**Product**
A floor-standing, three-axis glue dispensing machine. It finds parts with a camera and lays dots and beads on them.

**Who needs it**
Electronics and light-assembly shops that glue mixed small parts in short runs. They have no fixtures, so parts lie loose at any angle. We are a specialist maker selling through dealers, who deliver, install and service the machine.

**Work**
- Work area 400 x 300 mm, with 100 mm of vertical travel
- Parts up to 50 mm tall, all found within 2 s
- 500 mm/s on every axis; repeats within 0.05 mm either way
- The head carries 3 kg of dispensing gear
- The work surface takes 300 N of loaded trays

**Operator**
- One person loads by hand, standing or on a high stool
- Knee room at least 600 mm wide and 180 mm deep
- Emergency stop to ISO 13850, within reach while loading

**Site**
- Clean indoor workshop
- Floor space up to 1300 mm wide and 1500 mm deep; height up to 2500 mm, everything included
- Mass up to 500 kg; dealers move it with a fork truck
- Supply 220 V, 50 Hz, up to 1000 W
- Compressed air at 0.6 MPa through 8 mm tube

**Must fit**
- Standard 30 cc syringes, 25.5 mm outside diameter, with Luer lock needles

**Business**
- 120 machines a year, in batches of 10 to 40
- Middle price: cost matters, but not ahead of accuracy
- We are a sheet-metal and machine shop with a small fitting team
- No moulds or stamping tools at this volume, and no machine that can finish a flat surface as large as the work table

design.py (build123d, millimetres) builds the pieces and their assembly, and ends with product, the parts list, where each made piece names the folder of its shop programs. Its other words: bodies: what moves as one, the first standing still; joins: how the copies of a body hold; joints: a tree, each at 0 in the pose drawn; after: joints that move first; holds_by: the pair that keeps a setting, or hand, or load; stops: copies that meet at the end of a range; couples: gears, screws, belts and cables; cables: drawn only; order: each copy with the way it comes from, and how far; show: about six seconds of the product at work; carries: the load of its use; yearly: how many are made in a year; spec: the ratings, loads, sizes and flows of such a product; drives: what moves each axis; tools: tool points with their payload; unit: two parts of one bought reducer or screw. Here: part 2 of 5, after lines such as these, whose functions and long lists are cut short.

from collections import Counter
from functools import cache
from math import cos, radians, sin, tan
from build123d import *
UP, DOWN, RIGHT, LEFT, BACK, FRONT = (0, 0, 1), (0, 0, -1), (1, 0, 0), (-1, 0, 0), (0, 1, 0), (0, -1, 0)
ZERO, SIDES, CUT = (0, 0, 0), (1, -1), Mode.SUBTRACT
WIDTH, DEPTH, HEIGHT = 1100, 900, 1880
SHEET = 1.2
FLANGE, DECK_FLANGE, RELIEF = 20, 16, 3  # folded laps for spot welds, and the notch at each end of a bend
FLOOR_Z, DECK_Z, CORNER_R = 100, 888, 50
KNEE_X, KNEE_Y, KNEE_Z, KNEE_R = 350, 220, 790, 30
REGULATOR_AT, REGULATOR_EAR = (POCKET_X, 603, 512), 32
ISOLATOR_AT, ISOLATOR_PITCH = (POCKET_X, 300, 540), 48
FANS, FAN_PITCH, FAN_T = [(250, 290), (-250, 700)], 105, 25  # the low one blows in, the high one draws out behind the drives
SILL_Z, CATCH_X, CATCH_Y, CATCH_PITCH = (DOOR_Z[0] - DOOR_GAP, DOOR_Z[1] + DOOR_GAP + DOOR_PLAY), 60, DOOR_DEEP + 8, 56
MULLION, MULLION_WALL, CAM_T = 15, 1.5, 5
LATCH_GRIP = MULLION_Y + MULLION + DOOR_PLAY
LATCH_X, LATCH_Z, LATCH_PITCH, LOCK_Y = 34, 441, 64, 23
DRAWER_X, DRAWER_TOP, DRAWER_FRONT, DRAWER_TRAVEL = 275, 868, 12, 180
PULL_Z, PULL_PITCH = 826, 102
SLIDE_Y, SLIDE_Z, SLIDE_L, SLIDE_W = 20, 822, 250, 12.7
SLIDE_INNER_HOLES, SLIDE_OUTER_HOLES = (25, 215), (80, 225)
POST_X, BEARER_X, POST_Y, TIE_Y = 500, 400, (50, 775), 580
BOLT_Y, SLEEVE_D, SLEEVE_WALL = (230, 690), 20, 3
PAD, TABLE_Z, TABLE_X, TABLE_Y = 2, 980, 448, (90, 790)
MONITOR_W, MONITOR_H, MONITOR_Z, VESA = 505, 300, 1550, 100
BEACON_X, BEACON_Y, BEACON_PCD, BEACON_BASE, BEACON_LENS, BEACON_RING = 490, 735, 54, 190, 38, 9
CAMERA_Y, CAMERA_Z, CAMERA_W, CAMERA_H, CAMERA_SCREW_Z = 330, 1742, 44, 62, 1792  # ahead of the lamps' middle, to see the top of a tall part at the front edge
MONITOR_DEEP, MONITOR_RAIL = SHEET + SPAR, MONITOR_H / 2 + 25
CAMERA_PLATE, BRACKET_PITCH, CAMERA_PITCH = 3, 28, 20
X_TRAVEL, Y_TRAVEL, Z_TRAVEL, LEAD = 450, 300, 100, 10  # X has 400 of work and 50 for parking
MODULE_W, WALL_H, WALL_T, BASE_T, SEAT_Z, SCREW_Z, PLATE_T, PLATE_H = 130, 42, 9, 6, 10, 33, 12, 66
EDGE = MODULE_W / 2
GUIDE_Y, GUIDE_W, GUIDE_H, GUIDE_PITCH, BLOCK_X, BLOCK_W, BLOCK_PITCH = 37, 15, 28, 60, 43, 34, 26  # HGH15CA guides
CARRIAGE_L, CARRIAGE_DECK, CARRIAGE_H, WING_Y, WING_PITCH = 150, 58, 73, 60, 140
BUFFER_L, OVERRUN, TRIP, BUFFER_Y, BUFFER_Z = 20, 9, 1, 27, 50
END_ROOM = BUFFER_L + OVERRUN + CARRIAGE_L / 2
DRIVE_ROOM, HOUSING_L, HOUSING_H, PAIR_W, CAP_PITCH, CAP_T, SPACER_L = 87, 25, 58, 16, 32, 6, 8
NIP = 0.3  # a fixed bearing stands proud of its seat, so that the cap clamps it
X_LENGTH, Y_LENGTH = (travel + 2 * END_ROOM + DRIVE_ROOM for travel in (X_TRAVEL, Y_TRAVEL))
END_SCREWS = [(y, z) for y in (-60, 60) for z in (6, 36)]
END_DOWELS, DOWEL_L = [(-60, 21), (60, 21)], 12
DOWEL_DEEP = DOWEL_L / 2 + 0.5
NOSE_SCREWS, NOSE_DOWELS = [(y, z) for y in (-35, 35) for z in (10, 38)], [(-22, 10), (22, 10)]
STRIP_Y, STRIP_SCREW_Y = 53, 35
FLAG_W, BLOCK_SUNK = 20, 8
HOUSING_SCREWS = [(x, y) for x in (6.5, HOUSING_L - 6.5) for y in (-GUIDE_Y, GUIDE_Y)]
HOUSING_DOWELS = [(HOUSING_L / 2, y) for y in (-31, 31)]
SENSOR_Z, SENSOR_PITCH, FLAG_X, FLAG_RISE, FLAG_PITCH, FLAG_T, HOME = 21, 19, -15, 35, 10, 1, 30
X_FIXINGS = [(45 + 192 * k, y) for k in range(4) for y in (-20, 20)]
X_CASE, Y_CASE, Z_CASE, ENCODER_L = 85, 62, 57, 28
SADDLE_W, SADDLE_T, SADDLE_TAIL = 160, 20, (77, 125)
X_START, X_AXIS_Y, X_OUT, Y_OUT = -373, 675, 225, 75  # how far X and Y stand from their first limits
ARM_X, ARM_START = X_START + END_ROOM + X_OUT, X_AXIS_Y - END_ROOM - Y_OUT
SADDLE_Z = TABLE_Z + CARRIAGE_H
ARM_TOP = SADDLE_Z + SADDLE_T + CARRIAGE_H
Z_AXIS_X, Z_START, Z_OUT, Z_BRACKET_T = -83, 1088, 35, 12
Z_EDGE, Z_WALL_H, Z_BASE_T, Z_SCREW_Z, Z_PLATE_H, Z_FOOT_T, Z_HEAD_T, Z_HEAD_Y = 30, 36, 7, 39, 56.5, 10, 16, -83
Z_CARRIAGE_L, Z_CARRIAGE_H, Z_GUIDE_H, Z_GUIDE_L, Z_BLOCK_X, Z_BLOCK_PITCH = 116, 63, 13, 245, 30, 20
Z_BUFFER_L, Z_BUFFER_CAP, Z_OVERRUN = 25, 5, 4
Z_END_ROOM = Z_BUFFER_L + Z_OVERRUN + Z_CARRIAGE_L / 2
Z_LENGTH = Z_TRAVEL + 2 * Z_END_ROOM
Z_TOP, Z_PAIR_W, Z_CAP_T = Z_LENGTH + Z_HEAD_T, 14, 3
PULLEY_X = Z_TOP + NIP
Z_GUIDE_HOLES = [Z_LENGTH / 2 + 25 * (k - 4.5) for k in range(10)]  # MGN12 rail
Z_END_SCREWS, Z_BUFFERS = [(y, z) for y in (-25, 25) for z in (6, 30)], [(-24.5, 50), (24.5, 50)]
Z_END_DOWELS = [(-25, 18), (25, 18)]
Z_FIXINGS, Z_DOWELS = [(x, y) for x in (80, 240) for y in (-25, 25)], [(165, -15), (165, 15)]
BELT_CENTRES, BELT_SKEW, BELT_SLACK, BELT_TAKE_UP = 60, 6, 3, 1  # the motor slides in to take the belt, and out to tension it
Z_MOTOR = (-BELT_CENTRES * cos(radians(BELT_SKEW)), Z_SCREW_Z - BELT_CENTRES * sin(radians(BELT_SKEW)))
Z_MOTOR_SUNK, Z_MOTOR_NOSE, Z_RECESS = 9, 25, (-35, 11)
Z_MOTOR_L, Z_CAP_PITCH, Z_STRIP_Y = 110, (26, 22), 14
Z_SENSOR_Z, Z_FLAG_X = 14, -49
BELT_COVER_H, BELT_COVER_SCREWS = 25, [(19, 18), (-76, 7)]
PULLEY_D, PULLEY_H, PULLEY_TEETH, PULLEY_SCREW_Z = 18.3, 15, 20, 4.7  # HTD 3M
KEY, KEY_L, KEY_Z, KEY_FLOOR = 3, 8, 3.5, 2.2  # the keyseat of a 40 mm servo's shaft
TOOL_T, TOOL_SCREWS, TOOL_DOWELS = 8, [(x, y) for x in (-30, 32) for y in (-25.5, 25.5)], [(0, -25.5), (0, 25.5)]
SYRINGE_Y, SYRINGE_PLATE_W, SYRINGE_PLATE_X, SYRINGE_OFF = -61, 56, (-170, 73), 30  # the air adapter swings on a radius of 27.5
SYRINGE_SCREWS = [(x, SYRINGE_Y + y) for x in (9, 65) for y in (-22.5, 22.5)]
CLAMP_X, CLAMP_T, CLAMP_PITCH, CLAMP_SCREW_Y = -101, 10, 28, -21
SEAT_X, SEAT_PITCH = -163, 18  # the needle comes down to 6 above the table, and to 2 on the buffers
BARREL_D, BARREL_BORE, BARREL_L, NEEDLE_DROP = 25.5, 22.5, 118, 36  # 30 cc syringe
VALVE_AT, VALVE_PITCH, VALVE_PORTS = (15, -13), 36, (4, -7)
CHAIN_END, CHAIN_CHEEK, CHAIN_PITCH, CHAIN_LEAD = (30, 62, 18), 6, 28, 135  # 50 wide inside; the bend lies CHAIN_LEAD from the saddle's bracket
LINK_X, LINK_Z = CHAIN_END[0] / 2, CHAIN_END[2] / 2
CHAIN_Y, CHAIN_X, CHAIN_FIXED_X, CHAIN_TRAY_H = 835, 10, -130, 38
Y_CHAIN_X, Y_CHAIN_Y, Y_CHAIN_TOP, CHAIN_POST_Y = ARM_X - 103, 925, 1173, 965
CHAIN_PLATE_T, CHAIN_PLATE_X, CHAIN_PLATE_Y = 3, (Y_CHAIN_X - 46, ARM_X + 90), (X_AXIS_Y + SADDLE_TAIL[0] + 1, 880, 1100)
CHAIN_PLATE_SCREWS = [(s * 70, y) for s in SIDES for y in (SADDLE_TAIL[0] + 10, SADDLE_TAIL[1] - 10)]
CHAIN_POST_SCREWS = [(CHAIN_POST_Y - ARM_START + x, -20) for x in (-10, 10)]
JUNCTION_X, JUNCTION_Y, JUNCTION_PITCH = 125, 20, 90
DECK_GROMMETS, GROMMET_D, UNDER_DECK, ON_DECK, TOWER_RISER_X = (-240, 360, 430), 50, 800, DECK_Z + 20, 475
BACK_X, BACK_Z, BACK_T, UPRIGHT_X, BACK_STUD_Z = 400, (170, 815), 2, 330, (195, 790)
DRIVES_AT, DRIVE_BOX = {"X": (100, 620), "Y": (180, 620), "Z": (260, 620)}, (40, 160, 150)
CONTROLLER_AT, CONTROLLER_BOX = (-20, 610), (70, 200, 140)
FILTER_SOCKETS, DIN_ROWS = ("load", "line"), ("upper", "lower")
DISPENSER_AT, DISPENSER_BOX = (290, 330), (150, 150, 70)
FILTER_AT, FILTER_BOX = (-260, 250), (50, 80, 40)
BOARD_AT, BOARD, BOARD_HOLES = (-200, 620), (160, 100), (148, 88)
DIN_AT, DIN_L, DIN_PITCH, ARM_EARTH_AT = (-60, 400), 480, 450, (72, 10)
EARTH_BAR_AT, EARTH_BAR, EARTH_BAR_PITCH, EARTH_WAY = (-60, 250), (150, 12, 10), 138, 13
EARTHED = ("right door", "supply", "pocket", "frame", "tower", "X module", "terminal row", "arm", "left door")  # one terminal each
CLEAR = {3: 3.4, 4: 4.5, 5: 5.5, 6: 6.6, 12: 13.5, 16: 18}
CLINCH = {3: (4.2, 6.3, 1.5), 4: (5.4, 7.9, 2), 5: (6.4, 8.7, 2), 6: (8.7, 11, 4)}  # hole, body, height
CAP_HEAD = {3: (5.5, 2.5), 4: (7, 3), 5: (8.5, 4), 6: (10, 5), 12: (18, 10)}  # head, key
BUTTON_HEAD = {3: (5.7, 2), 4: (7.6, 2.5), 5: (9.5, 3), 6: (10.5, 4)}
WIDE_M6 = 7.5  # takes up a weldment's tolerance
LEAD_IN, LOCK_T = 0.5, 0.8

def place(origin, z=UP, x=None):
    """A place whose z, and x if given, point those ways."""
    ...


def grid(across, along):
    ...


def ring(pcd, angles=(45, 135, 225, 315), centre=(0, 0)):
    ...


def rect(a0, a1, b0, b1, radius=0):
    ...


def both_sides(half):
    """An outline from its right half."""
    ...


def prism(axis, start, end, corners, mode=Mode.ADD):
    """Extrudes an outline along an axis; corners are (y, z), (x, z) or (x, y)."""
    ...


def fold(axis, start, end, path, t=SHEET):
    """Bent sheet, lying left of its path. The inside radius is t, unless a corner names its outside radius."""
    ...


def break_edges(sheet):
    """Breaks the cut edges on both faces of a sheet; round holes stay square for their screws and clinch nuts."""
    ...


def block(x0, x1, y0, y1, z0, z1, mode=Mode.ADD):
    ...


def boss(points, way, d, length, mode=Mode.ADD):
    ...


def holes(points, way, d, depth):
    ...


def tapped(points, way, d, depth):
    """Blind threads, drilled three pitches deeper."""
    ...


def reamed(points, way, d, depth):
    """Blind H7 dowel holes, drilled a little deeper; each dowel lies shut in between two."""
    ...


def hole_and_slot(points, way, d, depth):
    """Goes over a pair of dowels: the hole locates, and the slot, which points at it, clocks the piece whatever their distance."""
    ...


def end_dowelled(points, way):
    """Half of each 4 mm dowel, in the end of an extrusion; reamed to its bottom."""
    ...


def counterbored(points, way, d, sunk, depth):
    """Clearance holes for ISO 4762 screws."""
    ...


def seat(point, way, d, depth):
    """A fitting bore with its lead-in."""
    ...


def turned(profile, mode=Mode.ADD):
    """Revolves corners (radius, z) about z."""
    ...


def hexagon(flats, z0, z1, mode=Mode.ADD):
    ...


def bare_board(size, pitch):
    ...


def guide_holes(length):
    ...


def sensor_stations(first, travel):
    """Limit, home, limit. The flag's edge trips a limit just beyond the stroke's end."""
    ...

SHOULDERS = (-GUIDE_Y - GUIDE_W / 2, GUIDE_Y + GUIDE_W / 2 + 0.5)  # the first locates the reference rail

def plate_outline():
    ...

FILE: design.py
def make_motor_plate():
    """For a 60 mm servo: pilot 50, four M5 on 70."""
    with BuildPart() as part:
        prism("x", 0, PLATE_T, plate_outline())
        seat((PLATE_T, 0, SCREW_Z), LEFT, 50, PLATE_T)
        holes([(0, y, z) for y, z in ring(70, centre=(0, SCREW_Z))], RIGHT, 5, PLATE_T)
        counterbored([(PLATE_T, y, z) for y, z in END_SCREWS], LEFT, 4, 5, PLATE_T)
        hole_and_slot([(0, y, z) for y, z in END_DOWELS], RIGHT, 4, DOWEL_DEEP)
        tapped([(PLATE_T / 2, s * STRIP_SCREW_Y, PLATE_H) for s in SIDES], DOWN, 3, 8)
    return part.part


def make_bearing_block():
    """Holds the pair of 7001 bearings"""
    with BuildPart() as part:
        block(0, HOUSING_L, SHOULDERS[0], -SHOULDERS[0], SEAT_Z, HOUSING_H)
        seat((HOUSING_L, 0, SCREW_Z), LEFT, 28, PAIR_W - NIP)
        holes([(0, 0, SCREW_Z)], RIGHT, 23, HOUSING_L)
        tapped([(HOUSING_L, y, SCREW_Z + z) for y, z in grid(CAP_PITCH, CAP_PITCH)], LEFT, 4, 11)
        tapped([(0, s * BUFFER_Y, BUFFER_Z) for s in SIDES], RIGHT, 4, 10)
        counterbored([(x, y, HOUSING_H) for x, y in HOUSING_SCREWS], DOWN, 5, 6, HOUSING_H - SEAT_Z)
        hole_and_slot([(x, y, SEAT_Z) for x, y in HOUSING_DOWELS], UP, 4, DOWEL_DEEP)
    return part.part


def make_bearing_cap():
    with BuildPart() as part:
        prism("z", 0, CAP_T, rect(-24.5, 24.5, -24.5, 24.5, 8))
        holes([ZERO], UP, 23, CAP_T)
        holes([(x, y, 0) for x, y in grid(CAP_PITCH, CAP_PITCH)], UP, CLEAR[4], CAP_T)
    return part.part


SPACER = [(6.1, 0), (8.5, 0), (8.5, SPACER_L - LEAD_IN), (8.5 - LEAD_IN, SPACER_L), (6.1, SPACER_L)]


def make_bearing_spacer():
    with BuildPart() as part:
        turned(SPACER)
    return part.part


SADDLE_DOWELS = ring(2 * WING_Y, (0, 90, 180, 270))


def saddle_outline():
    return rect(-SADDLE_W / 2, SADDLE_W / 2, -SADDLE_W / 2, SADDLE_TAIL[1], 3)


def make_saddle():
    """Joins the X carriage below to the upturned Y carriage above; the chain plate lies on its tail."""
    with BuildPart() as part:
        prism("z", 0, SADDLE_T, saddle_outline())
        holes([(x, y, 0) for x, y in grid(WING_PITCH, 2 * WING_Y)], UP, CLEAR[5], SADDLE_T)
        counterbored([(x, y, 0) for x, y in grid(2 * WING_Y, WING_PITCH)], UP, 5, 6, SADDLE_T)
        hole_and_slot([(x, y, SADDLE_T) for x, y in SADDLE_DOWELS[::2]], DOWN, 5, 8.5)
        hole_and_slot([(x, y, 0) for x, y in SADDLE_DOWELS[1::2]], UP, 5, 8.5)
        block(-SADDLE_W / 2, SADDLE_W / 2, *SADDLE_TAIL, SADDLE_T - CHAIN_PLATE_T, SADDLE_T, CUT)
        holes([(x, y, 0) for x, y in CHAIN_PLATE_SCREWS], UP, 5, SADDLE_T)
    return part.part


# ---- Z module and head ----

def on_nose(points):
    """Places on the Y end plate, as the Z module sees them."""
    return [(ARM_TOP - z - Z_START, Z_AXIS_X - ARM_X - y) for y, z in points]


def z_bracket_outline():
    return rect(-Z_FOOT_T, Z_LENGTH, Z_HEAD_Y + 2, Z_EDGE, 2)


def make_z_bracket():
    with BuildPart() as part:
        prism("z", -Z_BRACKET_T, 0, z_bracket_outline())
        counterbored([(x, y, 0) for x, y in on_nose(NOSE_SCREWS)], DOWN, 5, 6, Z_BRACKET_T)
        hole_and_slot([(x, y, -Z_BRACKET_T) for x, y in on_nose(NOSE_DOWELS)], UP, 5, 8.5)
        reamed([(x, y, 0) for x, y in Z_DOWELS], DOWN, 4, 8)
        holes([(*ARM_EARTH_AT, 0)], DOWN, 4, Z_BRACKET_T)
        holes([(x, y, 0) for x, y in Z_FIXINGS], DOWN, CLEAR[4], Z_BRACKET_T)
    return part.part


def z_section():
    return both_sides([(Z_EDGE, 0), (Z_EDGE, Z_WALL_H), (Z_EDGE - WALL_T, Z_WALL_H), (Z_EDGE - WALL_T, Z_BASE_T + 1)])


Z_SHOULDERS = (-6, 6.5)  # the first locates the rail
Z_SENSORS = sensor_stations(Z_END_ROOM + Z_FLAG_X, Z_TRAVEL)


def make_z_body():
    with BuildPart() as part:
        prism("x", 0, Z_LENGTH, z_section())
        block(0, Z_LENGTH, *Z_SHOULDERS, Z_BASE_T, Z_BASE_T + 1, CUT)
        holes([(x, 0, 0) for x in Z_GUIDE_HOLES], UP, 3, Z_BASE_T)
        hole_and_slot([(x, y, 0) for x, y in Z_DOWELS], UP, 4, 5)
        tapped([(x, y, 0) for x, y in Z_FIXINGS], UP, 4, 10)
        tapped([(0, y, z) for y, z in Z_END_SCREWS], RIGHT, 4, 11)
        tapped([(Z_LENGTH, y, z) for y, z in Z_END_SCREWS], LEFT, 4, 11)
        end_dowelled([(0, y, z) for y, z in Z_END_DOWELS], RIGHT)
        end_dowelled([(Z_LENGTH, y, z) for y, z in Z_END_DOWELS], LEFT)
        holes([(x + s * SENSOR_PITCH / 2, -Z_EDGE, Z_SENSOR_Z) for x in Z_SENSORS for s in SIDES], BACK, 3, WALL_T)
    return part.part


Z_BLOCK_SCREWS = [(s * Z_BLOCK_X + a, b) for s in SIDES for a, b in grid(Z_BLOCK_PITCH, Z_BLOCK_PITCH)]
Z_NUT_SCREWS = ring(32, (30, 150, 210, 330), (0, Z_SCREW_Z))  # SFS1210 flange
Z_BLOCK_TOP, Z_CARRIAGE_DECK, Z_WING_INSIDE = Z_BASE_T + Z_GUIDE_H, Z_PLATE_H - 1.5, Z_EDGE - WALL_T
Z_BLOCK_W, Z_LAND_Z = 27, Z_BLOCK_TOP - 3  # both MGN12H blocks bear on a shoulder under the carriage, which brings the nut in line with the screw's bearings
Z_SCREW_WAY = Z_BLOCK_PITCH  # the bore reaches the axes of the block screws, so that their counterbores open squarely into it


def make_z_carriage():
    end = Z_CARRIAGE_L / 2
    with BuildPart() as part:
        prism("x", -end, end, both_sides([(Z_WING_INSIDE - 1, Z_BLOCK_TOP), (Z_WING_INSIDE - 1, Z_WALL_H + 1), (Z_EDGE, Z_WALL_H + 1), (Z_EDGE, Z_CARRIAGE_H),
                                          (Z_WING_INSIDE, Z_CARRIAGE_H), (Z_WING_INSIDE, Z_CARRIAGE_DECK)]))
        block(-end, end, 1 - Z_WING_INSIDE, -Z_BLOCK_W / 2, Z_LAND_Z, Z_BLOCK_TOP)
        seat((end, 0, Z_SCREW_Z), LEFT, 24, 42)
        holes([(end, 0, Z_SCREW_Z)], LEFT, Z_SCREW_WAY, Z_CARRIAGE_L)
        tapped([(end, y, z) for y, z in Z_NUT_SCREWS], LEFT, 4, 8)
        counterbored([(x, y, Z_CARRIAGE_DECK) for x, y in Z_BLOCK_SCREWS], DOWN, 3, Z_CARRIAGE_DECK - Z_BLOCK_TOP - 3, Z_CARRIAGE_DECK - Z_BLOCK_TOP)
        tapped([(x, y, Z_CARRIAGE_H) for x, y in TOOL_SCREWS], DOWN, 4, 10)
        reamed([(x, y, Z_CARRIAGE_H) for x, y in TOOL_DOWELS], DOWN, 4, 8)
        tapped([(Z_FLAG_X + s * FLAG_PITCH / 2, -Z_EDGE, Z_SENSOR_Z + FLAG_RISE) for s in SIDES], BACK, 3, 6)
    return part.part


def make_z_foot_plate():
    with BuildPart() as part:
        block(-Z_FOOT_T, 0, -Z_EDGE, Z_EDGE, 0, Z_PLATE_H)
        seat((0, 0, Z_SCREW_Z), LEFT, 19, 7)  # 626 bearing, free to float
        counterbored([(-Z_FOOT_T, y, z) for y, z in Z_END_SCREWS], RIGHT, 4, 5, Z_FOOT_T)
        hole_and_slot([(0, y, z) for y, z in Z_END_DOWELS], LEFT, 4, DOWEL_DEEP)
        holes([(0, y, z) for y, z in Z_BUFFERS], LEFT, 4, Z_FOOT_T)
        tapped([(-Z_FOOT_T / 2, s * Z_STRIP_Y, Z_PLATE_H) for s in SIDES], DOWN, 3, 6)
    return part.part


Z_MOTOR_SCREWS = ring(46, (45, 225), Z_MOTOR)  # 40 mm servo: pilot 30, two M4 on 46
Z_MOTOR_SLOTS, SLOT_W = [((y - BELT_TAKE_UP, z), (y + BELT_SLACK, z)) for y, z in Z_MOTOR_SCREWS], 5
Z_STRIP_X = (-Z_FOOT_T / 2, Z_LENGTH + 4)


def make_z_head_plate():
    """Carries the screw's pair of 708 bearings and, in a recess beside them, the motor, whose shaft so reaches through its pulley."""
    with BuildPart() as part:
        block(0, Z_HEAD_T, Z_HEAD_Y, Z_EDGE, 0, Z_PLATE_H)
        seat((Z_HEAD_T, 0, Z_SCREW_Z), LEFT, 22, Z_PAIR_W - NIP)
        holes([(0, 0, Z_SCREW_Z)], RIGHT, 18, Z_HEAD_T)
        prism("x", 0, Z_MOTOR_SUNK, [(Z_HEAD_Y, Z_RECESS[1]), (*Z_RECESS, 5), (Z_RECESS[0], Z_PLATE_H), (Z_HEAD_Y, Z_PLATE_H)], CUT)
        holes([(0, Z_MOTOR[0] + (BELT_SLACK - BELT_TAKE_UP) / 2, Z_MOTOR[1])], RIGHT, 30 + BELT_SLACK + BELT_TAKE_UP, Z_HEAD_T)
        with BuildSketch(Plane.YZ), Locations(*[((a[0] + b[0]) / 2, a[1]) for a, b in Z_MOTOR_SLOTS]):
            SlotCenterToCenter(BELT_SLACK + BELT_TAKE_UP, SLOT_W)
        extrude(amount=Z_HEAD_T, mode=CUT)
        hole_and_slot([(0, y, z) for y, z in reversed(Z_END_DOWELS)], RIGHT, 4, DOWEL_DEEP)
        holes([(0, y, z) for y, z in Z_BUFFERS], RIGHT, 4, Z_HEAD_T)
        counterbored([(Z_HEAD_T, y, z) for y, z in Z_END_SCREWS], LEFT, 4, 5, Z_HEAD_T)
        tapped([(Z_HEAD_T, y, Z_SCREW_Z + z) for y, z in grid(*Z_CAP_PITCH)], LEFT, 3, 6)
        tapped([(Z_HEAD_T, y, z) for y, z in BELT_COVER_SCREWS], LEFT, 3, 8)
        tapped([(Z_STRIP_X[1] - Z_LENGTH, s * Z_STRIP_Y, Z_PLATE_H) for s in SIDES], DOWN, 3, 6)
    return part.part


def make_z_bearing_cap():
    with BuildPart() as part:
        prism("z", 0, Z_CAP_T, rect(-18, 18, -15, 15, 3))
        holes([ZERO], UP, 18, Z_CAP_T)
        holes([(x, y, 0) for x, y in grid(*Z_CAP_PITCH)], UP, CLEAR[3], Z_CAP_T)
    return part.part


def make_z_cover():
    with BuildPart() as part:
        prism("z", 0, SHEET, rect(-Z_FOOT_T, Z_STRIP_X[1] + 5, 1 - Z_WING_INSIDE, Z_WING_INSIDE - 1, 2))
        holes([(x, s * Z_STRIP_Y, 0) for x in Z_STRIP_X for s in SIDES], UP, CLEAR[3], SHEET)
        break_edges(part)
    return part.part


def make_belt_cover():
    wall = 2
    with BuildPart() as part:
        prism("z", 0, BELT_COVER_H, rect(Z_HEAD_Y, Z_EDGE, 0, Z_PLATE_H, 3))
        chamfer(part.edges().group_by(Axis.Z)[-1], 1.5)
        prism("z", 0, BELT_COVER_H - wall, rect(Z_HEAD_Y + wall, Z_EDGE - wall, wall, Z_PLATE_H - wall, 1), CUT)
        boss([(x, y, 0) for x, y in BELT_COVER_SCREWS], UP, 8, BELT_COVER_H - wall)
        holes([(x, y, 0) for x, y in BELT_COVER_SCREWS], UP, CLEAR[3], BELT_COVER_H)
    return part.part


def tool_outline():
    near, far = SYRINGE_Y + SYRINGE_PLATE_W / 2, SYRINGE_Y - SYRINGE_PLATE_W / 2
    return [(-100, Z_EDGE, 2), (-100, near, 2), (0, near, 6), (0, far, 2), (SYRINGE_PLATE_X[1], far, 2), (SYRINGE_PLATE_X[1], near, 2), (40, near, 6), (40, Z_EDGE, 2)]


def make_tool_plate():
    with BuildPart() as part:
        prism("z", 0, TOOL_T, tool_outline())
        holes([(x, y, 0) for x, y in TOOL_SCREWS], UP, CLEAR[4], TOOL_T)
        hole_and_slot([(x, y, 0) for x, y in TOOL_DOWELS], UP, 4, 5)
        holes([(x, y, 0) for x, y in SYRINGE_SCREWS], UP, 4, TOOL_T)
        holes([(VALVE_AT[0] + s * VALVE_PITCH / 2, VALVE_AT[1], 0) for s in SIDES], UP, 3, TOOL_T)
    return part.part


HOLDER_SCREWS = [(x + CLAMP_T / 2, SYRINGE_Y + s * pitch / 2) for x, pitch in ((CLAMP_X, CLAMP_PITCH), (SEAT_X, SEAT_PITCH)) for s in SIDES]


def syringe_plate_outline():
    (low, high), near, far = SYRINGE_PLATE_X, SYRINGE_Y + SYRINGE_PLATE_W / 2, SYRINGE_Y - SYRINGE_PLATE_W / 2
    return [(low, far, 18), (high, far, 2), (high, near, 2), (low, near, 18)]


def make_syringe_plate():
    with BuildPart() as part:
        prism("z", 0, TOOL_T, syringe_plate_outline())
        counterbored([(x, y, TOOL_T) for x, y in SYRINGE_SCREWS], DOWN, 4, 4.5, TOOL_T)
        holes([(x, y, 0) for x, y in HOLDER_SCREWS], UP, CLEAR[4], TOOL_T)
    return part.part


CLAMP_SLIT, CLAMP_LUG = 3, 10


def clamp_outline():
    return both_sides([(CLAMP_LUG, CLAMP_SCREW_Y - 5, 2), (CLAMP_LUG, -14, 6), (18, -6, 4), (18, SYRINGE_OFF, 1)])


def make_syringe_clamp():
    """A slit acetal collar; the barrel slides in with 0.2 of play, which the thumb screw takes up."""
    with BuildPart() as part:
        prism("z", 0, CLAMP_T, clamp_outline())
        seat((0, 0, CLAMP_T), DOWN, BARREL_D + 0.2, CLAMP_T)
        block(-CLAMP_SLIT / 2, CLAMP_SLIT / 2, CLAMP_SCREW_Y - 5, 0, 0, CLAMP_T, CUT)
        holes([(0, CLAMP_SCREW_Y, CLAMP_T / 2)], LEFT, CLEAR[4], CLAMP_LUG)
        holes([(0, CLAMP_SCREW_Y, CLAMP_T / 2)], RIGHT, 4, CLAMP_LUG)
        tapped([(s * CLAMP_PITCH / 2, SYRINGE_OFF, CLAMP_T / 2) for s in SIDES], FRONT, 4, 9.5)
    return part.part


def seat_outline():
    return both_sides([(14, -14, 12), (14, SYRINGE_OFF, 1)])


def make_syringe_seat():
    """The barrel's shoulder stands on it, which repeats the needle's height."""
    with BuildPart() as part:
        prism("z", 0, CLAMP_T, seat_outline())
        seat((0, 0, CLAMP_T), DOWN, 11, CLAMP_T)
        tapped([(s * SEAT_PITCH / 2, SYRINGE_OFF, CLAMP_T / 2) for s in SIDES], FRONT, 4, 9.5)
    return part.part


# ---- Flags, chain fittings and electrics ----

def make_flag():
    with BuildPart() as part:
        fold("x", -FLAG_W / 2, FLAG_W / 2, [(0, 5), (0, -9), (8, -9), (8, -26)], FLAG_T)
        holes([(s * FLAG_PITCH / 2, 0, 0) for s in SIDES], BACK, CLEAR[3], FLAG_T)
    return part.part


def make_chain_tray():
    """The X chain's lower run lies on it."""
    top = CHAIN_TRAY_H - SHEET
    with BuildPart() as part:
        fold("x", -25, 410, [(-44, 0), (-33, 0), (-33, top), (33, top), (33, 0), (44, 0)])
        holes([(0, s * CHAIN_PITCH / 2, top) for s in SIDES], UP, CLINCH[4][0], SHEET)
    return part.part


def make_chain_plate():
    """A tray with folded sides, screwed flat on the saddle's tail. The X chain ends under it; the cables rise through its window into the Y chain, which lies on it."""
    (left, right), (front, shoulder, rear), top = CHAIN_PLATE_X, CHAIN_PLATE_Y, SADDLE_Z + SADDLE_T
    under, rim = top - CHAIN_PLATE_T, top + FLANGE
    with BuildPart() as part:
        fold("y", front, rear, [(left, rim), (left, under), (right, under), (right, rim)], CHAIN_PLATE_T)
        prism("z", under, rim, [(right, shoulder), (right, rear), (Y_CHAIN_X + 40, rear), (right - 15, shoulder, 5)], CUT)
        prism("z", under, top, rect(Y_CHAIN_X - 28, Y_CHAIN_X + 28, CHAIN_Y - 5, DEPTH, 4), CUT)
        holes([(ARM_X + x, X_AXIS_Y + y, top) for x, y in CHAIN_PLATE_SCREWS], DOWN, CLEAR[5], CHAIN_PLATE_T)
        holes([(CHAIN_X, CHAIN_Y + s * CHAIN_PITCH / 2, top) for s in SIDES], DOWN, CLINCH[4][0], CHAIN_PLATE_T)
        holes([(Y_CHAIN_X + s * CHAIN_PITCH / 2, Y_CHAIN_Y, top) for s in SIDES], DOWN, CLINCH[4][0], CHAIN_PLATE_T)
    return part.part


def make_chain_post():
    """On the arm: the Y chain's upper run ends on one, and the other holds the cables on their way to the nose."""
    under = Y_CHAIN_TOP - CHAIN_PLATE_T
    with BuildPart() as part:
        fold("y", CHAIN_POST_Y - 18, CHAIN_POST_Y + 18, [(Y_CHAIN_X - CHAIN_END[1] / 2, under), (ARM_X - 50, under), (ARM_X - 50, ARM_TOP), (ARM_X - 10, ARM_TOP)], CHAIN_PLATE_T)
        holes([(ARM_X + y, ARM_START + x, ARM_TOP) for x, y in CHAIN_POST_SCREWS], UP, CLEAR[4], CHAIN_PLATE_T)
        holes([(Y_CHAIN_X + s * CHAIN_PITCH / 2, CHAIN_POST_Y, under) for s in SIDES], UP, CLINCH[4][0], CHAIN_PLATE_T)
    return part.part


EARED = [*[(at, DRIVE_BOX) for at in DRIVES_AT.values()], (CONTROLLER_AT, CONTROLLER_BOX), (DISPENSER_AT, DISPENSER_BOX), (FILTER_AT, FILTER_BOX)]
EAR_SCREWS = [(x, z + s * (size[1] / 2 + 7)) for (x, z), size in EARED for s in SIDES]
DIN_SCREWS = [(DIN_AT[0] + s * DIN_PITCH / 2, DIN_AT[1]) for s in SIDES]
EARTH_BAR_SCREWS = [(EARTH_BAR_AT[0] + s * EARTH_BAR_PITCH / 2, EARTH_BAR_AT[1]) for s in SIDES]
EARTH_WAYS = [EARTH_WAY * (k - (len(EARTHED) - 1) / 2) for k in range(len(EARTHED))]
BOARD_STANDOFFS = [(BOARD_AT[0] + x, BOARD_AT[1] + z) for x, z in grid(*BOARD_HOLES)]


def make_back_plate():
    with BuildPart() as part:
        prism("z", -BACK_T, 0, rect(-BACK_X, BACK_X, *BACK_Z, 5))
        holes([(s * UPRIGHT_X, z, 0) for s in SIDES for z in BACK_STUD_Z], DOWN, WIDE_M6, BACK_T)
        holes([(x, z, 0) for x, z in EAR_SCREWS + DIN_SCREWS + EARTH_BAR_SCREWS], DOWN, CLINCH[4][0], BACK_T)
        holes([(x, z, 0) for x, z in BOARD_STANDOFFS], DOWN, CLINCH[3][0], BACK_T)
    return part.part


def make_interface_board():
    return bare_board(BOARD, BOARD_HOLES)


# ---- Bought: fasteners ----

@cache
def make_cap_screw(d, length):
    head, key = CAP_HEAD[d]
    with BuildPart() as part:
        turned([(0, -length), (d / 2, -length), (d / 2, 0), (head / 2, 0), (head / 2, d), (0, d)])
        hexagon(key, 0.45 * d, d, CUT)
    return part.part


@cache
def make_button_screw(d, length):
    head, key = BUTTON_HEAD[d]
    with BuildPart() as part:
        turned([(0, -length), (d / 2, -length), (d / 2, 0), (head / 2, 0), (head / 2, 0.15 * d), (0.38 * head, 0.4 * d), (0.24 * head, 0.55 * d), (0, 0.55 * d)])
        hexagon(key, 0.15 * d, d, CUT)
    return part.part


@cache
def make_ring(bore, outside, height):
    """Washer, standoff or bearing ring."""
    with BuildPart() as part:
        turned(rect(bore / 2, outside / 2, 0, height))
    return part.part


@cache
def make_pin(d, length):
    """Dowel or stud."""
    with BuildPart() as part:
        boss([ZERO], UP, d, length)
        chamfer(part.edges().group_by(Axis.Z)[-1], d / 10)
    return part.part


def make_set_screw(d, length):
    with BuildPart() as part:
        boss([ZERO], DOWN, d, length)
        hexagon(d / 2, -length / 2, 0, CUT)
    return part.part


@cache
def make_nut(d, flats, height):
    with BuildPart() as part:
        hexagon(flats, 0, height)
        holes([ZERO], UP, d, height)
    return part.part


def make_lock_nut(d, flats, height):
    """Its own padded set screw locks it on the thread."""
    with BuildPart() as part:
        prism("z", 0, height, rect(-flats / 2, flats / 2, -flats / 2, flats / 2, 3))
        holes([ZERO], UP, d, height)
    return part.part


@cache
def make_clinch_nut(d):
    shank, body, height = CLINCH[d]
    with BuildPart() as part:
        turned([(d / 2, -0.9), (shank / 2, -0.9), (shank / 2, 0), (body / 2, 0), (body / 2, height), (d / 2, height)])
    return part.part


def make_thumb_screw():
    with BuildPart() as part:
        turned([(0, -20), (2, -20), (2, 0), (4, 0), (4, 6), (8, 6), (8, 9.5), (0, 9.5)])
        holes([(x, y, 6) for x, y in ring(16.6, range(0, 360, 20))], UP, 1.5, 3.5)
    return part.part


# ---- Bought: axes ----

def make_guide_rail(length):
    """HGR15, in the module's x coordinates."""
    spots = guide_holes(length)
    with BuildPart() as part:
        prism("x", 4, length - DRIVE_ROOM - 4, both_sides([(7.5, 0), (7.5, 5), (5.5, 7), (5.5, 9), (7.5, 11), (7.5, 15)]))
        counterbored([(x, 0, 15) for x in spots], DOWN, 4, 5.3, 15)
    return part.part


@cache
def make_guide_block():
    with BuildPart() as part:
        block(-19.7, 19.7, -BLOCK_W / 2, BLOCK_W / 2, 4.3, GUIDE_H)
        block(-30.7, 30.7, -16.5, 16.5, 4.5, GUIDE_H - 1)
        prism("x", -31, 31, both_sides([(7.55, 0), (7.55, 5), (5.55, 7.05), (5.55, 8.95), (7.55, 10.98), (7.55, 15.05)]), CUT)
        holes([(x, y, GUIDE_H) for x, y in grid(BLOCK_PITCH, BLOCK_PITCH)], DOWN, 4, 5)
    return part.part


def make_z_guide_rail():
    with BuildPart() as part:
        prism("x", (Z_LENGTH - Z_GUIDE_L) / 2, (Z_LENGTH + Z_GUIDE_L) / 2, both_sides([(6, 0), (6, 4.5), (5, 5.5), (6, 6.5), (6, 8)]))
        counterbored([(x, 0, 8) for x in Z_GUIDE_HOLES], DOWN, 3, 4.5, 8)
    return part.part


def make_z_guide_block():
    with BuildPart() as part:
        block(-16.2, 16.2, -Z_BLOCK_W / 2, Z_BLOCK_W / 2, 3, Z_GUIDE_H)
        block(-22.7, 22.7, -13, 13, 3.2, Z_GUIDE_H - 0.5)
        prism("x", -23, 23, both_sides([(6.05, 0), (6.05, 4.5), (5.05, 5.5), (6.05, 6.5), (6.05, 8.05)]), CUT)
        holes([(x, y, Z_GUIDE_H) for x, y in grid(Z_BLOCK_PITCH, Z_BLOCK_PITCH)], DOWN, 3, 3.5)
    return part.part


def stepped(steps):
    """A shaft along z through (diameter, from, to), with a lead-in at each end."""
    profile = [(d / 2, z) for d, start, end in steps for z in (start, end)]
    (r0, z0), (r1, z1) = profile[0], profile[-1]
    turned([(0, z0), (r0 - LEAD_IN, z0), (r0, z0 + LEAD_IN), *profile[1:-1], (r1, z1 - LEAD_IN), (r1 - LEAD_IN, z1), (0, z1)])


def journal(length):
    """Where the fixed bearings meet the screw's shoulder."""
    return length - DRIVE_ROOM + HOUSING_L - PAIR_W + NIP


def make_ball_screw(length):
    z = journal(length)
    with BuildPart() as part:
        stepped([(10, -8, 0), (13, 0, 2), (16, 2, z), (12, z, z + 32), (10, z + 32, z + 47)])
    return part.part


def make_z_ball_screw():
    with BuildPart() as part:
        stepped([(6, -6, 0), (9, 0, 2), (12, 2, PULLEY_X - Z_PAIR_W), (8, PULLEY_X - Z_PAIR_W, PULLEY_X + 21.5)])
        block(-4, 4, 3.5, 4, PULLEY_X + 1, PULLEY_X + 8, CUT)
        block(-KEY / 2, KEY / 2, -4, -KEY_FLOOR, PULLEY_X + KEY_Z, PULLEY_X + KEY_Z + KEY_L, CUT)
    return part.part


@cache
def make_ball_nut(screw, body, length, flange, flats, pcd, bolt, angles):
    """The flange stands on z = 0; the body is g6."""
    with BuildPart() as part:
        boss([ZERO], UP, flange, 10)
        block(-flats / 2, flats / 2, -flange, flange, 0, 10, Mode.INTERSECT)
        boss([ZERO], DOWN, body - 0.03, length)
        holes([(0, 0, 10)], DOWN, screw + 0.1, length + 10)
        holes([(x, y, 0) for x, y in ring(pcd, angles)], UP, CLEAR[bolt], 10)
    return part.part


def make_coupling():
    """Two slit clamping hubs and the disc pack between them."""
    with BuildPart() as part:
        turned([(5, 0), (16, 0), (16, 14), (13, 14), (13, 17), (16, 17), (16, 23), (13, 23), (13, 26), (16, 26), (16, 40), (7, 40), (7, 20), (5, 20)])
        for z in (0, 28):
            block(0, 16, -0.5, 0.5, z, z + 12, CUT)
            holes([(11, 0, z + 6)], FRONT, 3, 16)
            counterbored([(11, 16, z + 6)], FRONT, 3, 11, 16)
    return part.part


def servo_section(size, pcd, z0, z1):
    """A square case whose corners are hollowed for the screws."""
    prism("z", z0, z1, rect(-size / 2, size / 2, -size / 2, size / 2))
    for x, y in ring(pcd):
        sx, sy, gap = x / abs(x), y / abs(y), 2.5 + size / 24
        prism("z", z0, z1, rect(x - sx * gap, sx * size, y - sy * gap, sy * size, gap), CUT)


def make_servo(size, length, pilot, pcd, bolt, shaft):
    """The flange's face is z = 0; the case lies toward +z, with its power socket on +y."""
    with BuildPart() as part:
        servo_section(size, pcd, 8, length)
        prism("z", 0, 8, rect(-size / 2, size / 2, -size / 2, size / 2, 3))
        boss([ZERO], DOWN, pilot - 0.03, 3)
        block(-9, 9, size / 2, size / 2 + 12, length - 20, length - 4)
        holes([(x, y, 0) for x, y in ring(pcd)], UP, CLEAR[bolt], 8)
        holes([(0, 0, -3)], UP, shaft + 0.1, length + 3)
        holes([(0, 0, 14)], UP, size / 2 + 1, length - 28)
    return part.part


def make_encoder(size, length, pcd):
    with BuildPart() as part:
        servo_section(size, pcd, 0, length)
        block(-9, 9, size / 2, size / 2 + 12, length - 22, length - 6)
    return part.part


def make_rotor(size, length, shaft, nose):
    with BuildPart() as part:
        stepped([(shaft, -nose, 14.5), (size / 2, 14.5, length - 14.5), (shaft, length - 14.5, length - 1)])
        block(-shaft, 0.5 - shaft / 2, -shaft, shaft, -nose, 9 - nose, CUT)
    return part.part

def make_z_rotor():
    """With a keyseat, and opposite it a flat for the set screw."""
    pulley = Z_LENGTH + Z_MOTOR_SUNK - PULLEY_X
    with BuildPart() as part:
        add(make_rotor(40, Z_CASE, 8, Z_MOTOR_NOSE))
        block(-4, -3.5, -4, 4, -Z_MOTOR_NOSE, pulley - 1, CUT)
        block(KEY_FLOOR, 4, -KEY / 2, KEY / 2, pulley - KEY_Z - KEY_L, pulley - KEY_Z, CUT)
    return part.part


def make_key():
    with BuildPart() as part:
        block(-KEY / 2, KEY / 2, -KEY_L / 2, KEY_L / 2, 0, KEY)
    return part.part


def make_pulley():
    with BuildPart() as part:
        turned([(4, 0), (6, 0), (6, 0.5), (8, 0.5), (8, 6.5), (11, 6.5), (11, 7.3), (PULLEY_D / 2, 7.3), (PULLEY_D / 2, 14.2), (11, 14.2), (11, PULLEY_H), (4, PULLEY_H)])
        holes([(x, y, 7.3) for x, y in ring(PULLEY_D - 0.6, range(0, 360, 360 // PULLEY_TEETH))], UP, 1.8, 6.9)
        holes([(0, 0, PULLEY_SCREW_Z)], BACK, 3, 8)
        block(-KEY / 2, KEY / 2, -KEY_FLOOR - KEY - 0.2, 0, 0, PULLEY_H, CUT)
    return part.part


def make_belt():
    """Its back only, without the teeth"""
    with BuildPart() as part:
        with BuildSketch(), Locations((BELT_CENTRES / 2, 0)):
            SlotCenterToCenter(BELT_CENTRES, PULLEY_D + 2.5)
            SlotCenterToCenter(BELT_CENTRES, PULLEY_D, mode=CUT)
        extrude(amount=6)
    return part.part


@cache
def make_buffer():
    with BuildPart() as part:
        turned([(0, -8), (2, -8), (2, 0), (5, 0), (5, BUFFER_L - 1), (4, BUFFER_L), (0, BUFFER_L)])
    return part.part


def make_z_buffer():
    """A steel post under a thin cap, which gives 1.1 at the motor's peak thrust: the needle stays clear of the table."""
    neck = Z_BUFFER_L - Z_BUFFER_CAP
    with BuildPart() as part:
        turned([(0, -8), (2, -8), (2, 0), (5, 0), (5, neck - 0.5), (4.5, neck), (5, neck), (5, Z_BUFFER_L - 0.5), (4.5, Z_BUFFER_L), (0, Z_BUFFER_L)])
    return part.part


@cache
def make_sensor():
    """Screwed to y = 0; the flag passes through its fork along x."""
    with BuildPart() as part:
        block(-13, 13, 0, 3, -4, 4)
        block(-4, 4, 0, 16, -10, 18)
        block(-4, 4, 6, 11, 7, 18, CUT)
        holes([(s * SENSOR_PITCH / 2, 0, 0) for s in SIDES], BACK, CLEAR[3], 3)
    return part.part


def chain_bracket():
    """Each cable is tied to a tooth of its floor; teeth and ties are left off"""
    length, width, height = CHAIN_END
    prism("y", -width / 2, width / 2, both_sides([(length / 2, 0), (length / 2, height, 6)]))
    block(-length, length, CHAIN_CHEEK - width / 2, width / 2 - CHAIN_CHEEK, 2.5, height, CUT)
    holes([(0, s * CHAIN_PITCH / 2, 0) for s in SIDES], UP, CLEAR[4], 2.5)


def make_cable_comb():
    with BuildPart() as part:
        chain_bracket()
    return part.part


def make_chain_end():
    """A drag chain's end bracket, with its cross bar and the seats of the first link's pins. The links roll with the cables, and are drawn with them."""
    _, width, height = CHAIN_END
    with BuildPart() as part:
        chain_bracket()
        block(-9, -4.5, -width / 2, width / 2, height - 2, height)
        for s in SIDES:
            holes([(6, s * width / 2, LINK_Z)], (0, -s, 0), 6, 1)
    return part.part


def make_junction_box():
    with BuildPart() as part:
        prism("z", 0, 4, rect(-51, 51, -15, 15, 4))
        prism("z", 4, 20, rect(-39, 39, -15, 15, 2))
        boss([(x, y, 20) for x in (-27, -9, 9, 27) for y in (-7, 7)], UP, 9, 6)
        holes([(s * JUNCTION_PITCH / 2, 0, 0) for s in SIDES], UP, CLEAR[4], 4)
    return part.part


# ---- Bought: dispensing ----

def make_barrel():
    """Its shoulder is z = 0, with the Luer lock below."""
    with BuildPart() as part:
        turned([(0, -12), (5.4, -12), (5.4, 0), (BARREL_D / 2, 0), (BARREL_D / 2, BARREL_L), (0, BARREL_L)])
        prism("z", BARREL_L - 2, BARREL_L, rect(-21, 21, -13.5, 13.5, 12))
        turned([(0, -12), (3.5, -12), (3.5, -6), (1, -6), (1, 1.5), (BARREL_BORE / 2, 5), (BARREL_BORE / 2, BARREL_L), (0, BARREL_L)], CUT)
    return part.part


def make_needle():
    with BuildPart() as part:
        turned([(0.42, -NEEDLE_DROP), (0.64, -NEEDLE_DROP), (0.64, -23), (1.8, -23), (3.5, -13), (3.5, -6), (1, -6), (0.42, -22)])
    return part.part


def make_piston():
    with BuildPart() as part:
        turned([(0, 0), (BARREL_BORE / 2, 4), (BARREL_BORE / 2, 16), (10, 16), (10, 5), (0, 1.5)])
    return part.part


def make_adapter():
    """A quarter turn hooks it under the barrel's flange."""
    with BuildPart() as part:
        prism("y", -9, 9, both_sides([(26, 6), (26, -5), (15, -5), (15, -2), (23, -2), (23, 0)]))
        turned([(0, -10), (11, -10), (11, -7.4), (9.6, -7.4), (9.6, -4.6), (11, -4.6), (11, 0), (4, 0), (4, 16), (0, 16)])
        holes([(0, 0, -10)], UP, 2.5, 26)
    return part.part


def make_o_ring():
    with BuildPart() as part:
        Torus(10.5, 1)
    return part.part


def make_head_valve():
    """Its outlet has pressure while the coil is on, and the suck-back vacuum while it is off."""
    with BuildPart() as part:
        prism("z", 0, 18, rect(-26, 26, -7.5, 7.5, 1.5))
        boss([(-7, 0, 18)], UP, 9, 6)
        boss([(x, 7.5, 9) for x in VALVE_PORTS], BACK, 9, 6)
        holes([(s * VALVE_PITCH / 2, 0, 0) for s in SIDES], UP, CLEAR[3], 18)
    return part.part


def make_filter_regulator():
    """Its bracket lies on z = 0; y is up."""
    with BuildPart() as part:
        block(-40, 40, REGULATOR_EAR - 12, REGULATOR_EAR + 8, 0, 2)
        prism("y", -20, 22, rect(-20, 20, 0, 48, 4))
        boss([(0, 22, 26)], BACK, 30, 42)
        boss([(20, 0, 26)], RIGHT, 15, 12)
        holes([(0, -20, 26)], BACK, 34, 8)
        holes([(0, 0, 48)], DOWN, 13.2, 8)
        holes([(-20, 0, 26)], RIGHT, 13.2, 10)  # G1/4
        holes([(s * REGULATOR_EAR, REGULATOR_EAR, 0) for s in SIDES], UP, CLEAR[4], 2)
    return part.part


def make_filter_bowl():
    with BuildPart() as part:
        turned([(15, -7), (17, -7), (17, 70, 10), (4, 70), (4, 82), (0, 82), (0, 68), (15, 68, 8)])
    return part.part


def make_gauge():
    with BuildPart() as part:
        turned([(0, -7), (6.6, -7), (6.6, 3), (21, 3), (21, 18), (19, 18), (19, 17), (0, 17)])
    return part.part


def make_air_valve():
    """Its G1/4 nipple points to -z."""
    with BuildPart() as part:
        stepped([(13.2, -8, 0), (17, 0, 40), (24, 40, 80), (16, 80, 95)])
        boss([(0, 0, 60)], RIGHT, 34, 22)
        block(22, 32, -4, 4, 42, 78)
    return part.part


def make_air_coupler():
    with BuildPart() as part:
        stepped([(16, 0, 24), (12, 24, 32), (8, 32, 44)])
    return part.part


# ---- Bought: cabinet fittings ----

def make_granite():
    """Lapped plate with bonded inserts."""
    with BuildPart() as part:
        block(-TABLE_X, TABLE_X, *TABLE_Y, DECK_Z + PAD, TABLE_Z)
        chamfer(part.edges().group_by(Axis.Z)[-1], 2)
        holes([(s * BEARER_X, y, DECK_Z + PAD) for s in SIDES for y in BOLT_Y], UP, 12, 30)
        holes([(X_START + x, X_AXIS_Y + y, TABLE_Z) for x, y in X_FIXINGS], DOWN, 6, 16)
    return part.part


def make_foot():
    with BuildPart() as part:
        turned([(0, 5), (40, 5), (40, 12), (32, 22), (13, 30), (13, 42), (8, 42), (8, 142), (0, 142)])
    return part.part


def make_foot_sole():
    with BuildPart() as part:
        boss([ZERO], UP, 78, 5)
    return part.part


def make_slide_outer():
    """The rolled members and their ball cage as two solids"""
    with BuildPart() as part:
        block(2, SLIDE_W, 0, SLIDE_L, -17.5, 17.5)
        block(3.5, 7.7, 0, SLIDE_L, -16, 16, CUT)
        block(2, 3.5, 0, SLIDE_L, -9.2, 9.2, CUT)
        block(6, 7.7, SLIDE_L - DRAWER_TRAVEL - 20, SLIDE_L - DRAWER_TRAVEL - 10, -4, 4)
        holes([(SLIDE_W, y, 0) for y in SLIDE_OUTER_HOLES], LEFT, 4, 5)
    return part.part


def make_slide_inner():
    with BuildPart() as part:
        block(0, 3.6, 0, SLIDE_L, -9, 9)
        block(3.6, 7.6, 0, SLIDE_L, -15.9, 15.9)
        block(5.5, 7.6, 0, SLIDE_L - 10, -5, 5, CUT)
        holes([(0, y, 0) for y in SLIDE_INNER_HOLES], RIGHT, 4, 5.5)
    return part.part


def make_pull():
    """An inset cup with a bar between two lugs."""
    with BuildPart() as part:
        prism("z", 0, 1.5, rect(-57, 57, -23, 23, 4))
        prism("z", -12, 0, rect(-44, 44, -19, 19, 3))
        prism("z", -10.5, 1.5, rect(-42.5, 42.5, -17.5, 17.5, 2), CUT)
        for s in SIDES:
            prism("x", s * 46, s * 56, both_sides([(21, 1.5), (21, 9, 6)]))
        boss([(-46, 0, 5.5)], RIGHT, 6, 92)
        holes([(s * PULL_PITCH / 2, 0, 0) for s in SIDES], UP, 4, 7)
    return part.part


def make_latch_body():
    """The key cylinder under the handle locks the spindle."""
    with BuildPart() as part:
        prism("z", -7, 0, rect(-16, 16, -41, 41, 4))
        boss([ZERO], UP, 18, LATCH_GRIP - 0.1)
        boss([(0, LOCK_Y, -7)], DOWN, 14, 2)
        block(-0.75, 0.75, LOCK_Y - 4, LOCK_Y + 4, -9, -3, CUT)
        holes([(0, 0, -7)], UP, 12.1, LATCH_GRIP + 7)
        holes([(0, s * LATCH_PITCH / 2, 0) for s in SIDES], DOWN, 4, 6)
    return part.part


def make_latch_handle():
    with BuildPart() as part:
        boss([(0, 0, -7.05)], DOWN, 24, 5)
        prism("z", -17, -10, rect(-7, 7, -28, 12, 6))
        boss([(0, 0, -8)], UP, 12, LATCH_GRIP + 8)
        block(-4, 4, -4, 4, LATCH_GRIP, LATCH_GRIP + CAM_T - 0.5)
        holes([(0, 0, LATCH_GRIP + CAM_T)], DOWN, 6, 12)
    return part.part


def make_catch():
    with BuildPart() as part:
        block(-35, 35, -7, 8, 0, 2)
        block(-22, 22, -8, 8, 0, 14)
        holes([(s * CATCH_PITCH / 2, 0, 0) for s in SIDES], UP, CLEAR[4], 2)
    return part.part


@cache
def make_grommet(sheet):
    r = GROMMET_D / 2
    with BuildPart() as part:
        turned([(r - 3, -sheet - 2), (r + 1, -sheet - 2), (r + 1, -sheet), (r, -sheet), (r, 0), (r + 4, 0), (r + 4, 2.5), (r - 3, 2.5)])
    return part.part


def make_gland():
    with BuildPart() as part:
        turned([(0, -8), (8, -8), (8, 0), (7.6, 0), (7.6, 5.5), (10.6, 5.5), (10.6, 19), (7.6, 25), (0, 25)])
        hexagon(19, 0, 3.5)
        holes([(0, 0, -8)], UP, 8.2, 33)
    return part.part


def make_pedal_socket():
    with BuildPart() as part:
        turned([(0, -12), (6, -12), (6, 0), (8.5, 0), (8.5, 2), (6, 2), (6, 8), (4.5, 8), (4.5, 2), (0, 2)])
    return part.part


def make_fan():
    """It blows toward +z, past its struts."""
    with BuildPart() as part:
        prism("z", 0, FAN_T, rect(-60, 60, -60, 60, 6))
        holes([ZERO], UP, 115, FAN_T)
        boss([(0, 0, 2)], UP, 44, 23)
        with Locations((0, 0, 24)), PolarLocations(39, 12):
            Box(40, 3, 2)
        with Locations((0, 0, 12)), PolarLocations(37, 7):
            Box(36, 26, 1.5, rotation=(35, 0, 0))
        holes([(x, y, 0) for x, y in grid(FAN_PITCH, FAN_PITCH)], UP, 4, FAN_T)
    return part.part


def make_fan_filter():
    with BuildPart() as part:
        prism("z", 0, 8, rect(-63, 63, -63, 63, 6))
        with Locations((0, 0, 4)), GridLocations(50, 9, 2, 10):
            Box(46, 6, 8, mode=CUT)
        holes([(x, y, 0) for x, y in grid(FAN_PITCH, FAN_PITCH)], UP, CLEAR[4], 8)
    return part.part


# ---- Bought: electrics and optics ----

def make_monitor():
    w, h = MONITOR_W / 2, MONITOR_H / 2
    with BuildPart() as part:
        prism("y", -3, 0, rect(-w, w, -h, h, 2))
        block(14 - w, w - 14, -3, -2.5, 18 - h, h - 14, CUT)
        block(6 - w, w - 6, 0, 24, 6 - h, h - 6)
        block(-160, 160, 24, MONITOR_DEEP, -80, 80)
        holes([(x, MONITOR_DEEP, z) for x, z in grid(VESA, VESA)], FRONT, 4, 10)
    return part.part


def make_camera():
    half = CAMERA_W / 2
    with BuildPart() as part:
        prism("z", 0, CAMERA_H, rect(-half, half, -half, half, 4))
        block(-8, 8, -14, 0, CAMERA_H, CAMERA_H + 4)
        holes([ZERO], UP, 25.4, 8)  # C-mount
        holes([(s * CAMERA_PITCH / 2, half, CAMERA_SCREW_Z - CAMERA_Z) for s in SIDES], FRONT, 3, 6)
    return part.part


def make_lens():
    with BuildPart() as part:
        turned([(0, 4), (12.7, 4), (12.7, 0), (15, 0), (15, -6), (17.5, -6), (17.5, -20), (16.5, -20), (16.5, -24), (17.5, -24), (17.5, -45), (15, -45), (14, -41), (0, -42)])
    return part.part


def make_beacon_base():
    with BuildPart() as part:
        turned([(6, 0), (35, 0), (35, 4), (19, 4), (17, 42), (10, 50), (10, 118), (25, 126), (25, BEACON_BASE), (0, BEACON_BASE), (0, 130), (6, 130)])
        holes([(x, y, 0) for x, y in ring(BEACON_PCD, (60, 180, 300))], UP, CLEAR[4], 4)
        with Locations(*[(0, 0, z) for z in (136, 141, 146, 160, 165)]), PolarLocations(25, 2, start_angle=-60):  # the buzzer's louvres
            Box(5, 12, 2, mode=CUT)
    return part.part


@cache
def make_beacon_tier(d, height):
    with BuildPart() as part:
        boss([ZERO], UP, d, height)
    return part.part


def make_button_base():
    with BuildPart() as part:
        turned([(0, -14), (11, -14), (11, 0), (14.5, 0), (14.5, 13), (13, 15), (8, 15), (8, 5), (0, 5)])
        block(-7, 7, -6, 6, -48, -14)
    return part.part


def make_mushroom(d, height):
    with BuildPart() as part:
        turned([(0, 5), (8, 5), (8, height - 11), (d / 2, height - 11), (d / 2, height - 2, 4), (0, height)])
    return part.part


def make_selector():
    with BuildPart() as part:
        turned([(0, 5), (8, 5), (8, 15), (12, 15), (12, 19), (0, 19)])
        prism("x", -3.5, 3.5, both_sides([(12, 19), (12, 32, 3)]))
    return part.part


def make_isolator():
    with BuildPart() as part:
        prism("z", 0, 4, rect(-32, 32, -32, 32, 4))
        boss([(0, 0, -55)], UP, 42, 69)
        prism("z", 14, 30, rect(-5, 5, -22, 22, 3))
        holes([(x, y, 0) for x, y in grid(ISOLATOR_PITCH, ISOLATOR_PITCH)], UP, CLEAR[4], 4)
    return part.part


def make_plug():
    with BuildPart() as part:
        prism("z", 0, 24, both_sides([(8, 0), (18, 22, 6), (18, 40)]))
        for x, z in ((-7, 8), (7, 8), (0, 17)):
            block(x - 0.75, x + 0.75, 40, 58, z - 3, z + 3)
    return part.part


SOCKET_H = 10


def socket_rows(size, count):
    """Heights of the keyed sockets on a unit's face, from the top."""
    return [size[1] * (0.5 - (k + 0.5) / count) for k in range(count)]


def case(size, sockets, z0):
    width, height, depth = size
    prism("z", z0, depth, rect(-width / 2, width / 2, -height / 2, height / 2, 2))
    with Locations(*[(0, y, depth + SOCKET_H / 2) for y in socket_rows(size, sockets)]):
        Box(min(width - 6, 56), 12, SOCKET_H)


def make_eared_unit(size, sockets):
    """A wall-mounted unit as its envelope, with one screw above and one below"""
    with BuildPart() as part:
        case(size, len(sockets), 0)
        prism("z", 0, 2, rect(-15, 15, -size[1] / 2 - 14, size[1] / 2 + 14, 3))
        holes([(0, s * (size[1] / 2 + 7), 0) for s in SIDES], UP, CLEAR[4], 2)
    return part.part


def make_din_unit(size):
    """Its foot clips over an EN 60715 35 mm rail."""
    with BuildPart() as part:
        case(size, len(DIN_ROWS), 4)
        prism("x", -size[0], size[0], both_sides([(17.6, 4), (17, 6), (17, 6.5), (17.5, 6.5), (17.5, 7.5)]), CUT)
    return part.part


def make_din_rail():
    with BuildPart() as part:
        prism("x", -DIN_L / 2, DIN_L / 2, both_sides([(13.5, 0), (13.5, 6.5), (17.5, 6.5), (17.5, 7.5), (12.5, 7.5), (12.5, 1)]))
        holes([(s * DIN_PITCH / 2, 0, 0) for s in SIDES], UP, CLEAR[4], 1)
    return part.part


def make_earth_bar():
    """A brass bar with a wire hole and a clamping screw for each conductor."""
    length, width, height = EARTH_BAR
    with BuildPart() as part:
        block(-length / 2, length / 2, -width / 2, width / 2, 0, height)
        boss([(x, 0, height) for x in EARTH_WAYS], UP, 7, 3)
        holes([(x, width / 2, height / 2) for x in EARTH_WAYS], FRONT, 4.5, width - 2)
        holes([(s * EARTH_BAR_PITCH / 2, 0, 0) for s in SIDES], UP, CLEAR[4], height)
    return part.part


def make_keyboard():
    with BuildPart() as part:
        prism("z", 0, 14, rect(-150, 150, -58, 58, 6))
        with Locations((0, 0, 16)), GridLocations(19, 19, 15, 5):
            Box(16, 16, 4)
    return part.part


def make_mouse():
    with BuildPart() as part:
        prism("z", 0, 32, rect(-30, 30, -52, 52, 26))
        fillet(part.edges().group_by(Axis.Z)[-1], 18)
    return part.part


# ---- Where each copy stands ----

X_MODULE = Pos(X_START, X_AXIS_Y, TABLE_Z)
Y_MODULE = place((ARM_X, ARM_START, ARM_TOP), DOWN, BACK)
Z_MODULE = place((Z_AXIS_X, ARM_START - PLATE_T - Z_BRACKET_T, Z_START), FRONT, UP)
MODULES = [(X_MODULE, X_LENGTH), (Y_MODULE, Y_LENGTH)]
STARTS = [X_MODULE, Y_MODULE]
ENDS = [module * Pos(length, 0, 0) for module, length in MODULES]
HOUSINGS = [end * Pos(-DRIVE_ROOM, 0, 0) for end in ENDS]
JOURNALS = [module * place((journal(length), 0, SCREW_Z), RIGHT) for module, length in MODULES]
CARRIAGES = [X_MODULE * Pos(END_ROOM + X_OUT, 0, 0), Y_MODULE * Pos(END_ROOM + Y_OUT, 0, 0)]
Z_CARRIAGE = Z_MODULE * Pos(Z_END_ROOM + Z_OUT, 0, 0)
X_SERVO, Y_SERVO = (end * place((PLATE_T, 0, SCREW_Z), RIGHT, way) for end, way in zip(ENDS, (BACK, FRONT)))
Z_SERVO = Z_MODULE * place((Z_LENGTH + Z_MOTOR_SUNK, *Z_MOTOR), LEFT, DOWN)
PULLEYS = [Z_MODULE * place((PULLEY_X, y, z), RIGHT) for y, z in ((0, Z_SCREW_Z), Z_MOTOR)]
Z_LID = Z_MODULE * place((Z_TOP, 0, 0), RIGHT)
SENSORS = [*[module * Pos(x, EDGE, SENSOR_Z) for module, travel in zip(STARTS, (X_TRAVEL, Y_TRAVEL)) for x in sensor_stations(END_ROOM + FLAG_X, travel)],
           *[Z_MODULE * place((x, -Z_EDGE, Z_SENSOR_Z), UP, LEFT) for x in Z_SENSORS]]
FLAGS = [*[c * Pos(FLAG_X, EDGE, SENSOR_Z + FLAG_RISE) for c in CARRIAGES], Z_CARRIAGE * place((Z_FLAG_X, -Z_EDGE, Z_SENSOR_Z + FLAG_RISE), UP, LEFT)]
SADDLE = Pos(ARM_X, X_AXIS_Y, SADDLE_Z)
TOOL = Z_CARRIAGE * Pos(0, 0, Z_CARRIAGE_H)
SYRINGE = Pos((TOOL * Pos(SEAT_X + CLAMP_T, SYRINGE_Y, 2 * TOOL_T + SYRINGE_OFF)).position)
CLAMP = SYRINGE * Pos(0, 0, CLAMP_X - SEAT_X - CLAMP_T)
VALVE = TOOL * Pos(*VALVE_AT, TOOL_T)
JUNCTION = Y_MODULE * place((JUNCTION_X, JUNCTION_Y, 0), DOWN)
CHAIN_ENDS = [Pos(CHAIN_FIXED_X, CHAIN_Y, DECK_Z + CHAIN_TRAY_H), place((CHAIN_X, CHAIN_Y, SADDLE_Z + SADDLE_T - CHAIN_PLATE_T), DOWN),
              *[place((Y_CHAIN_X, y, z), UP, BACK) for y, z in ((Y_CHAIN_Y, SADDLE_Z + SADDLE_T), (CHAIN_POST_Y, Y_CHAIN_TOP))]]
X_LOW, X_HIGH, Y_LOW, Y_HIGH = ((end * Pos(0, 0, LINK_Z)).position.Z for end in CHAIN_ENDS)
HANDS = [Location(), Rot(0, 0, 180)]
OVER = [Location(), Rot(0, 180, 0)]
SILLS = [Pos(0, KNEE_Y, z) * turn for z, turn in zip(SILL_Z, OVER)]
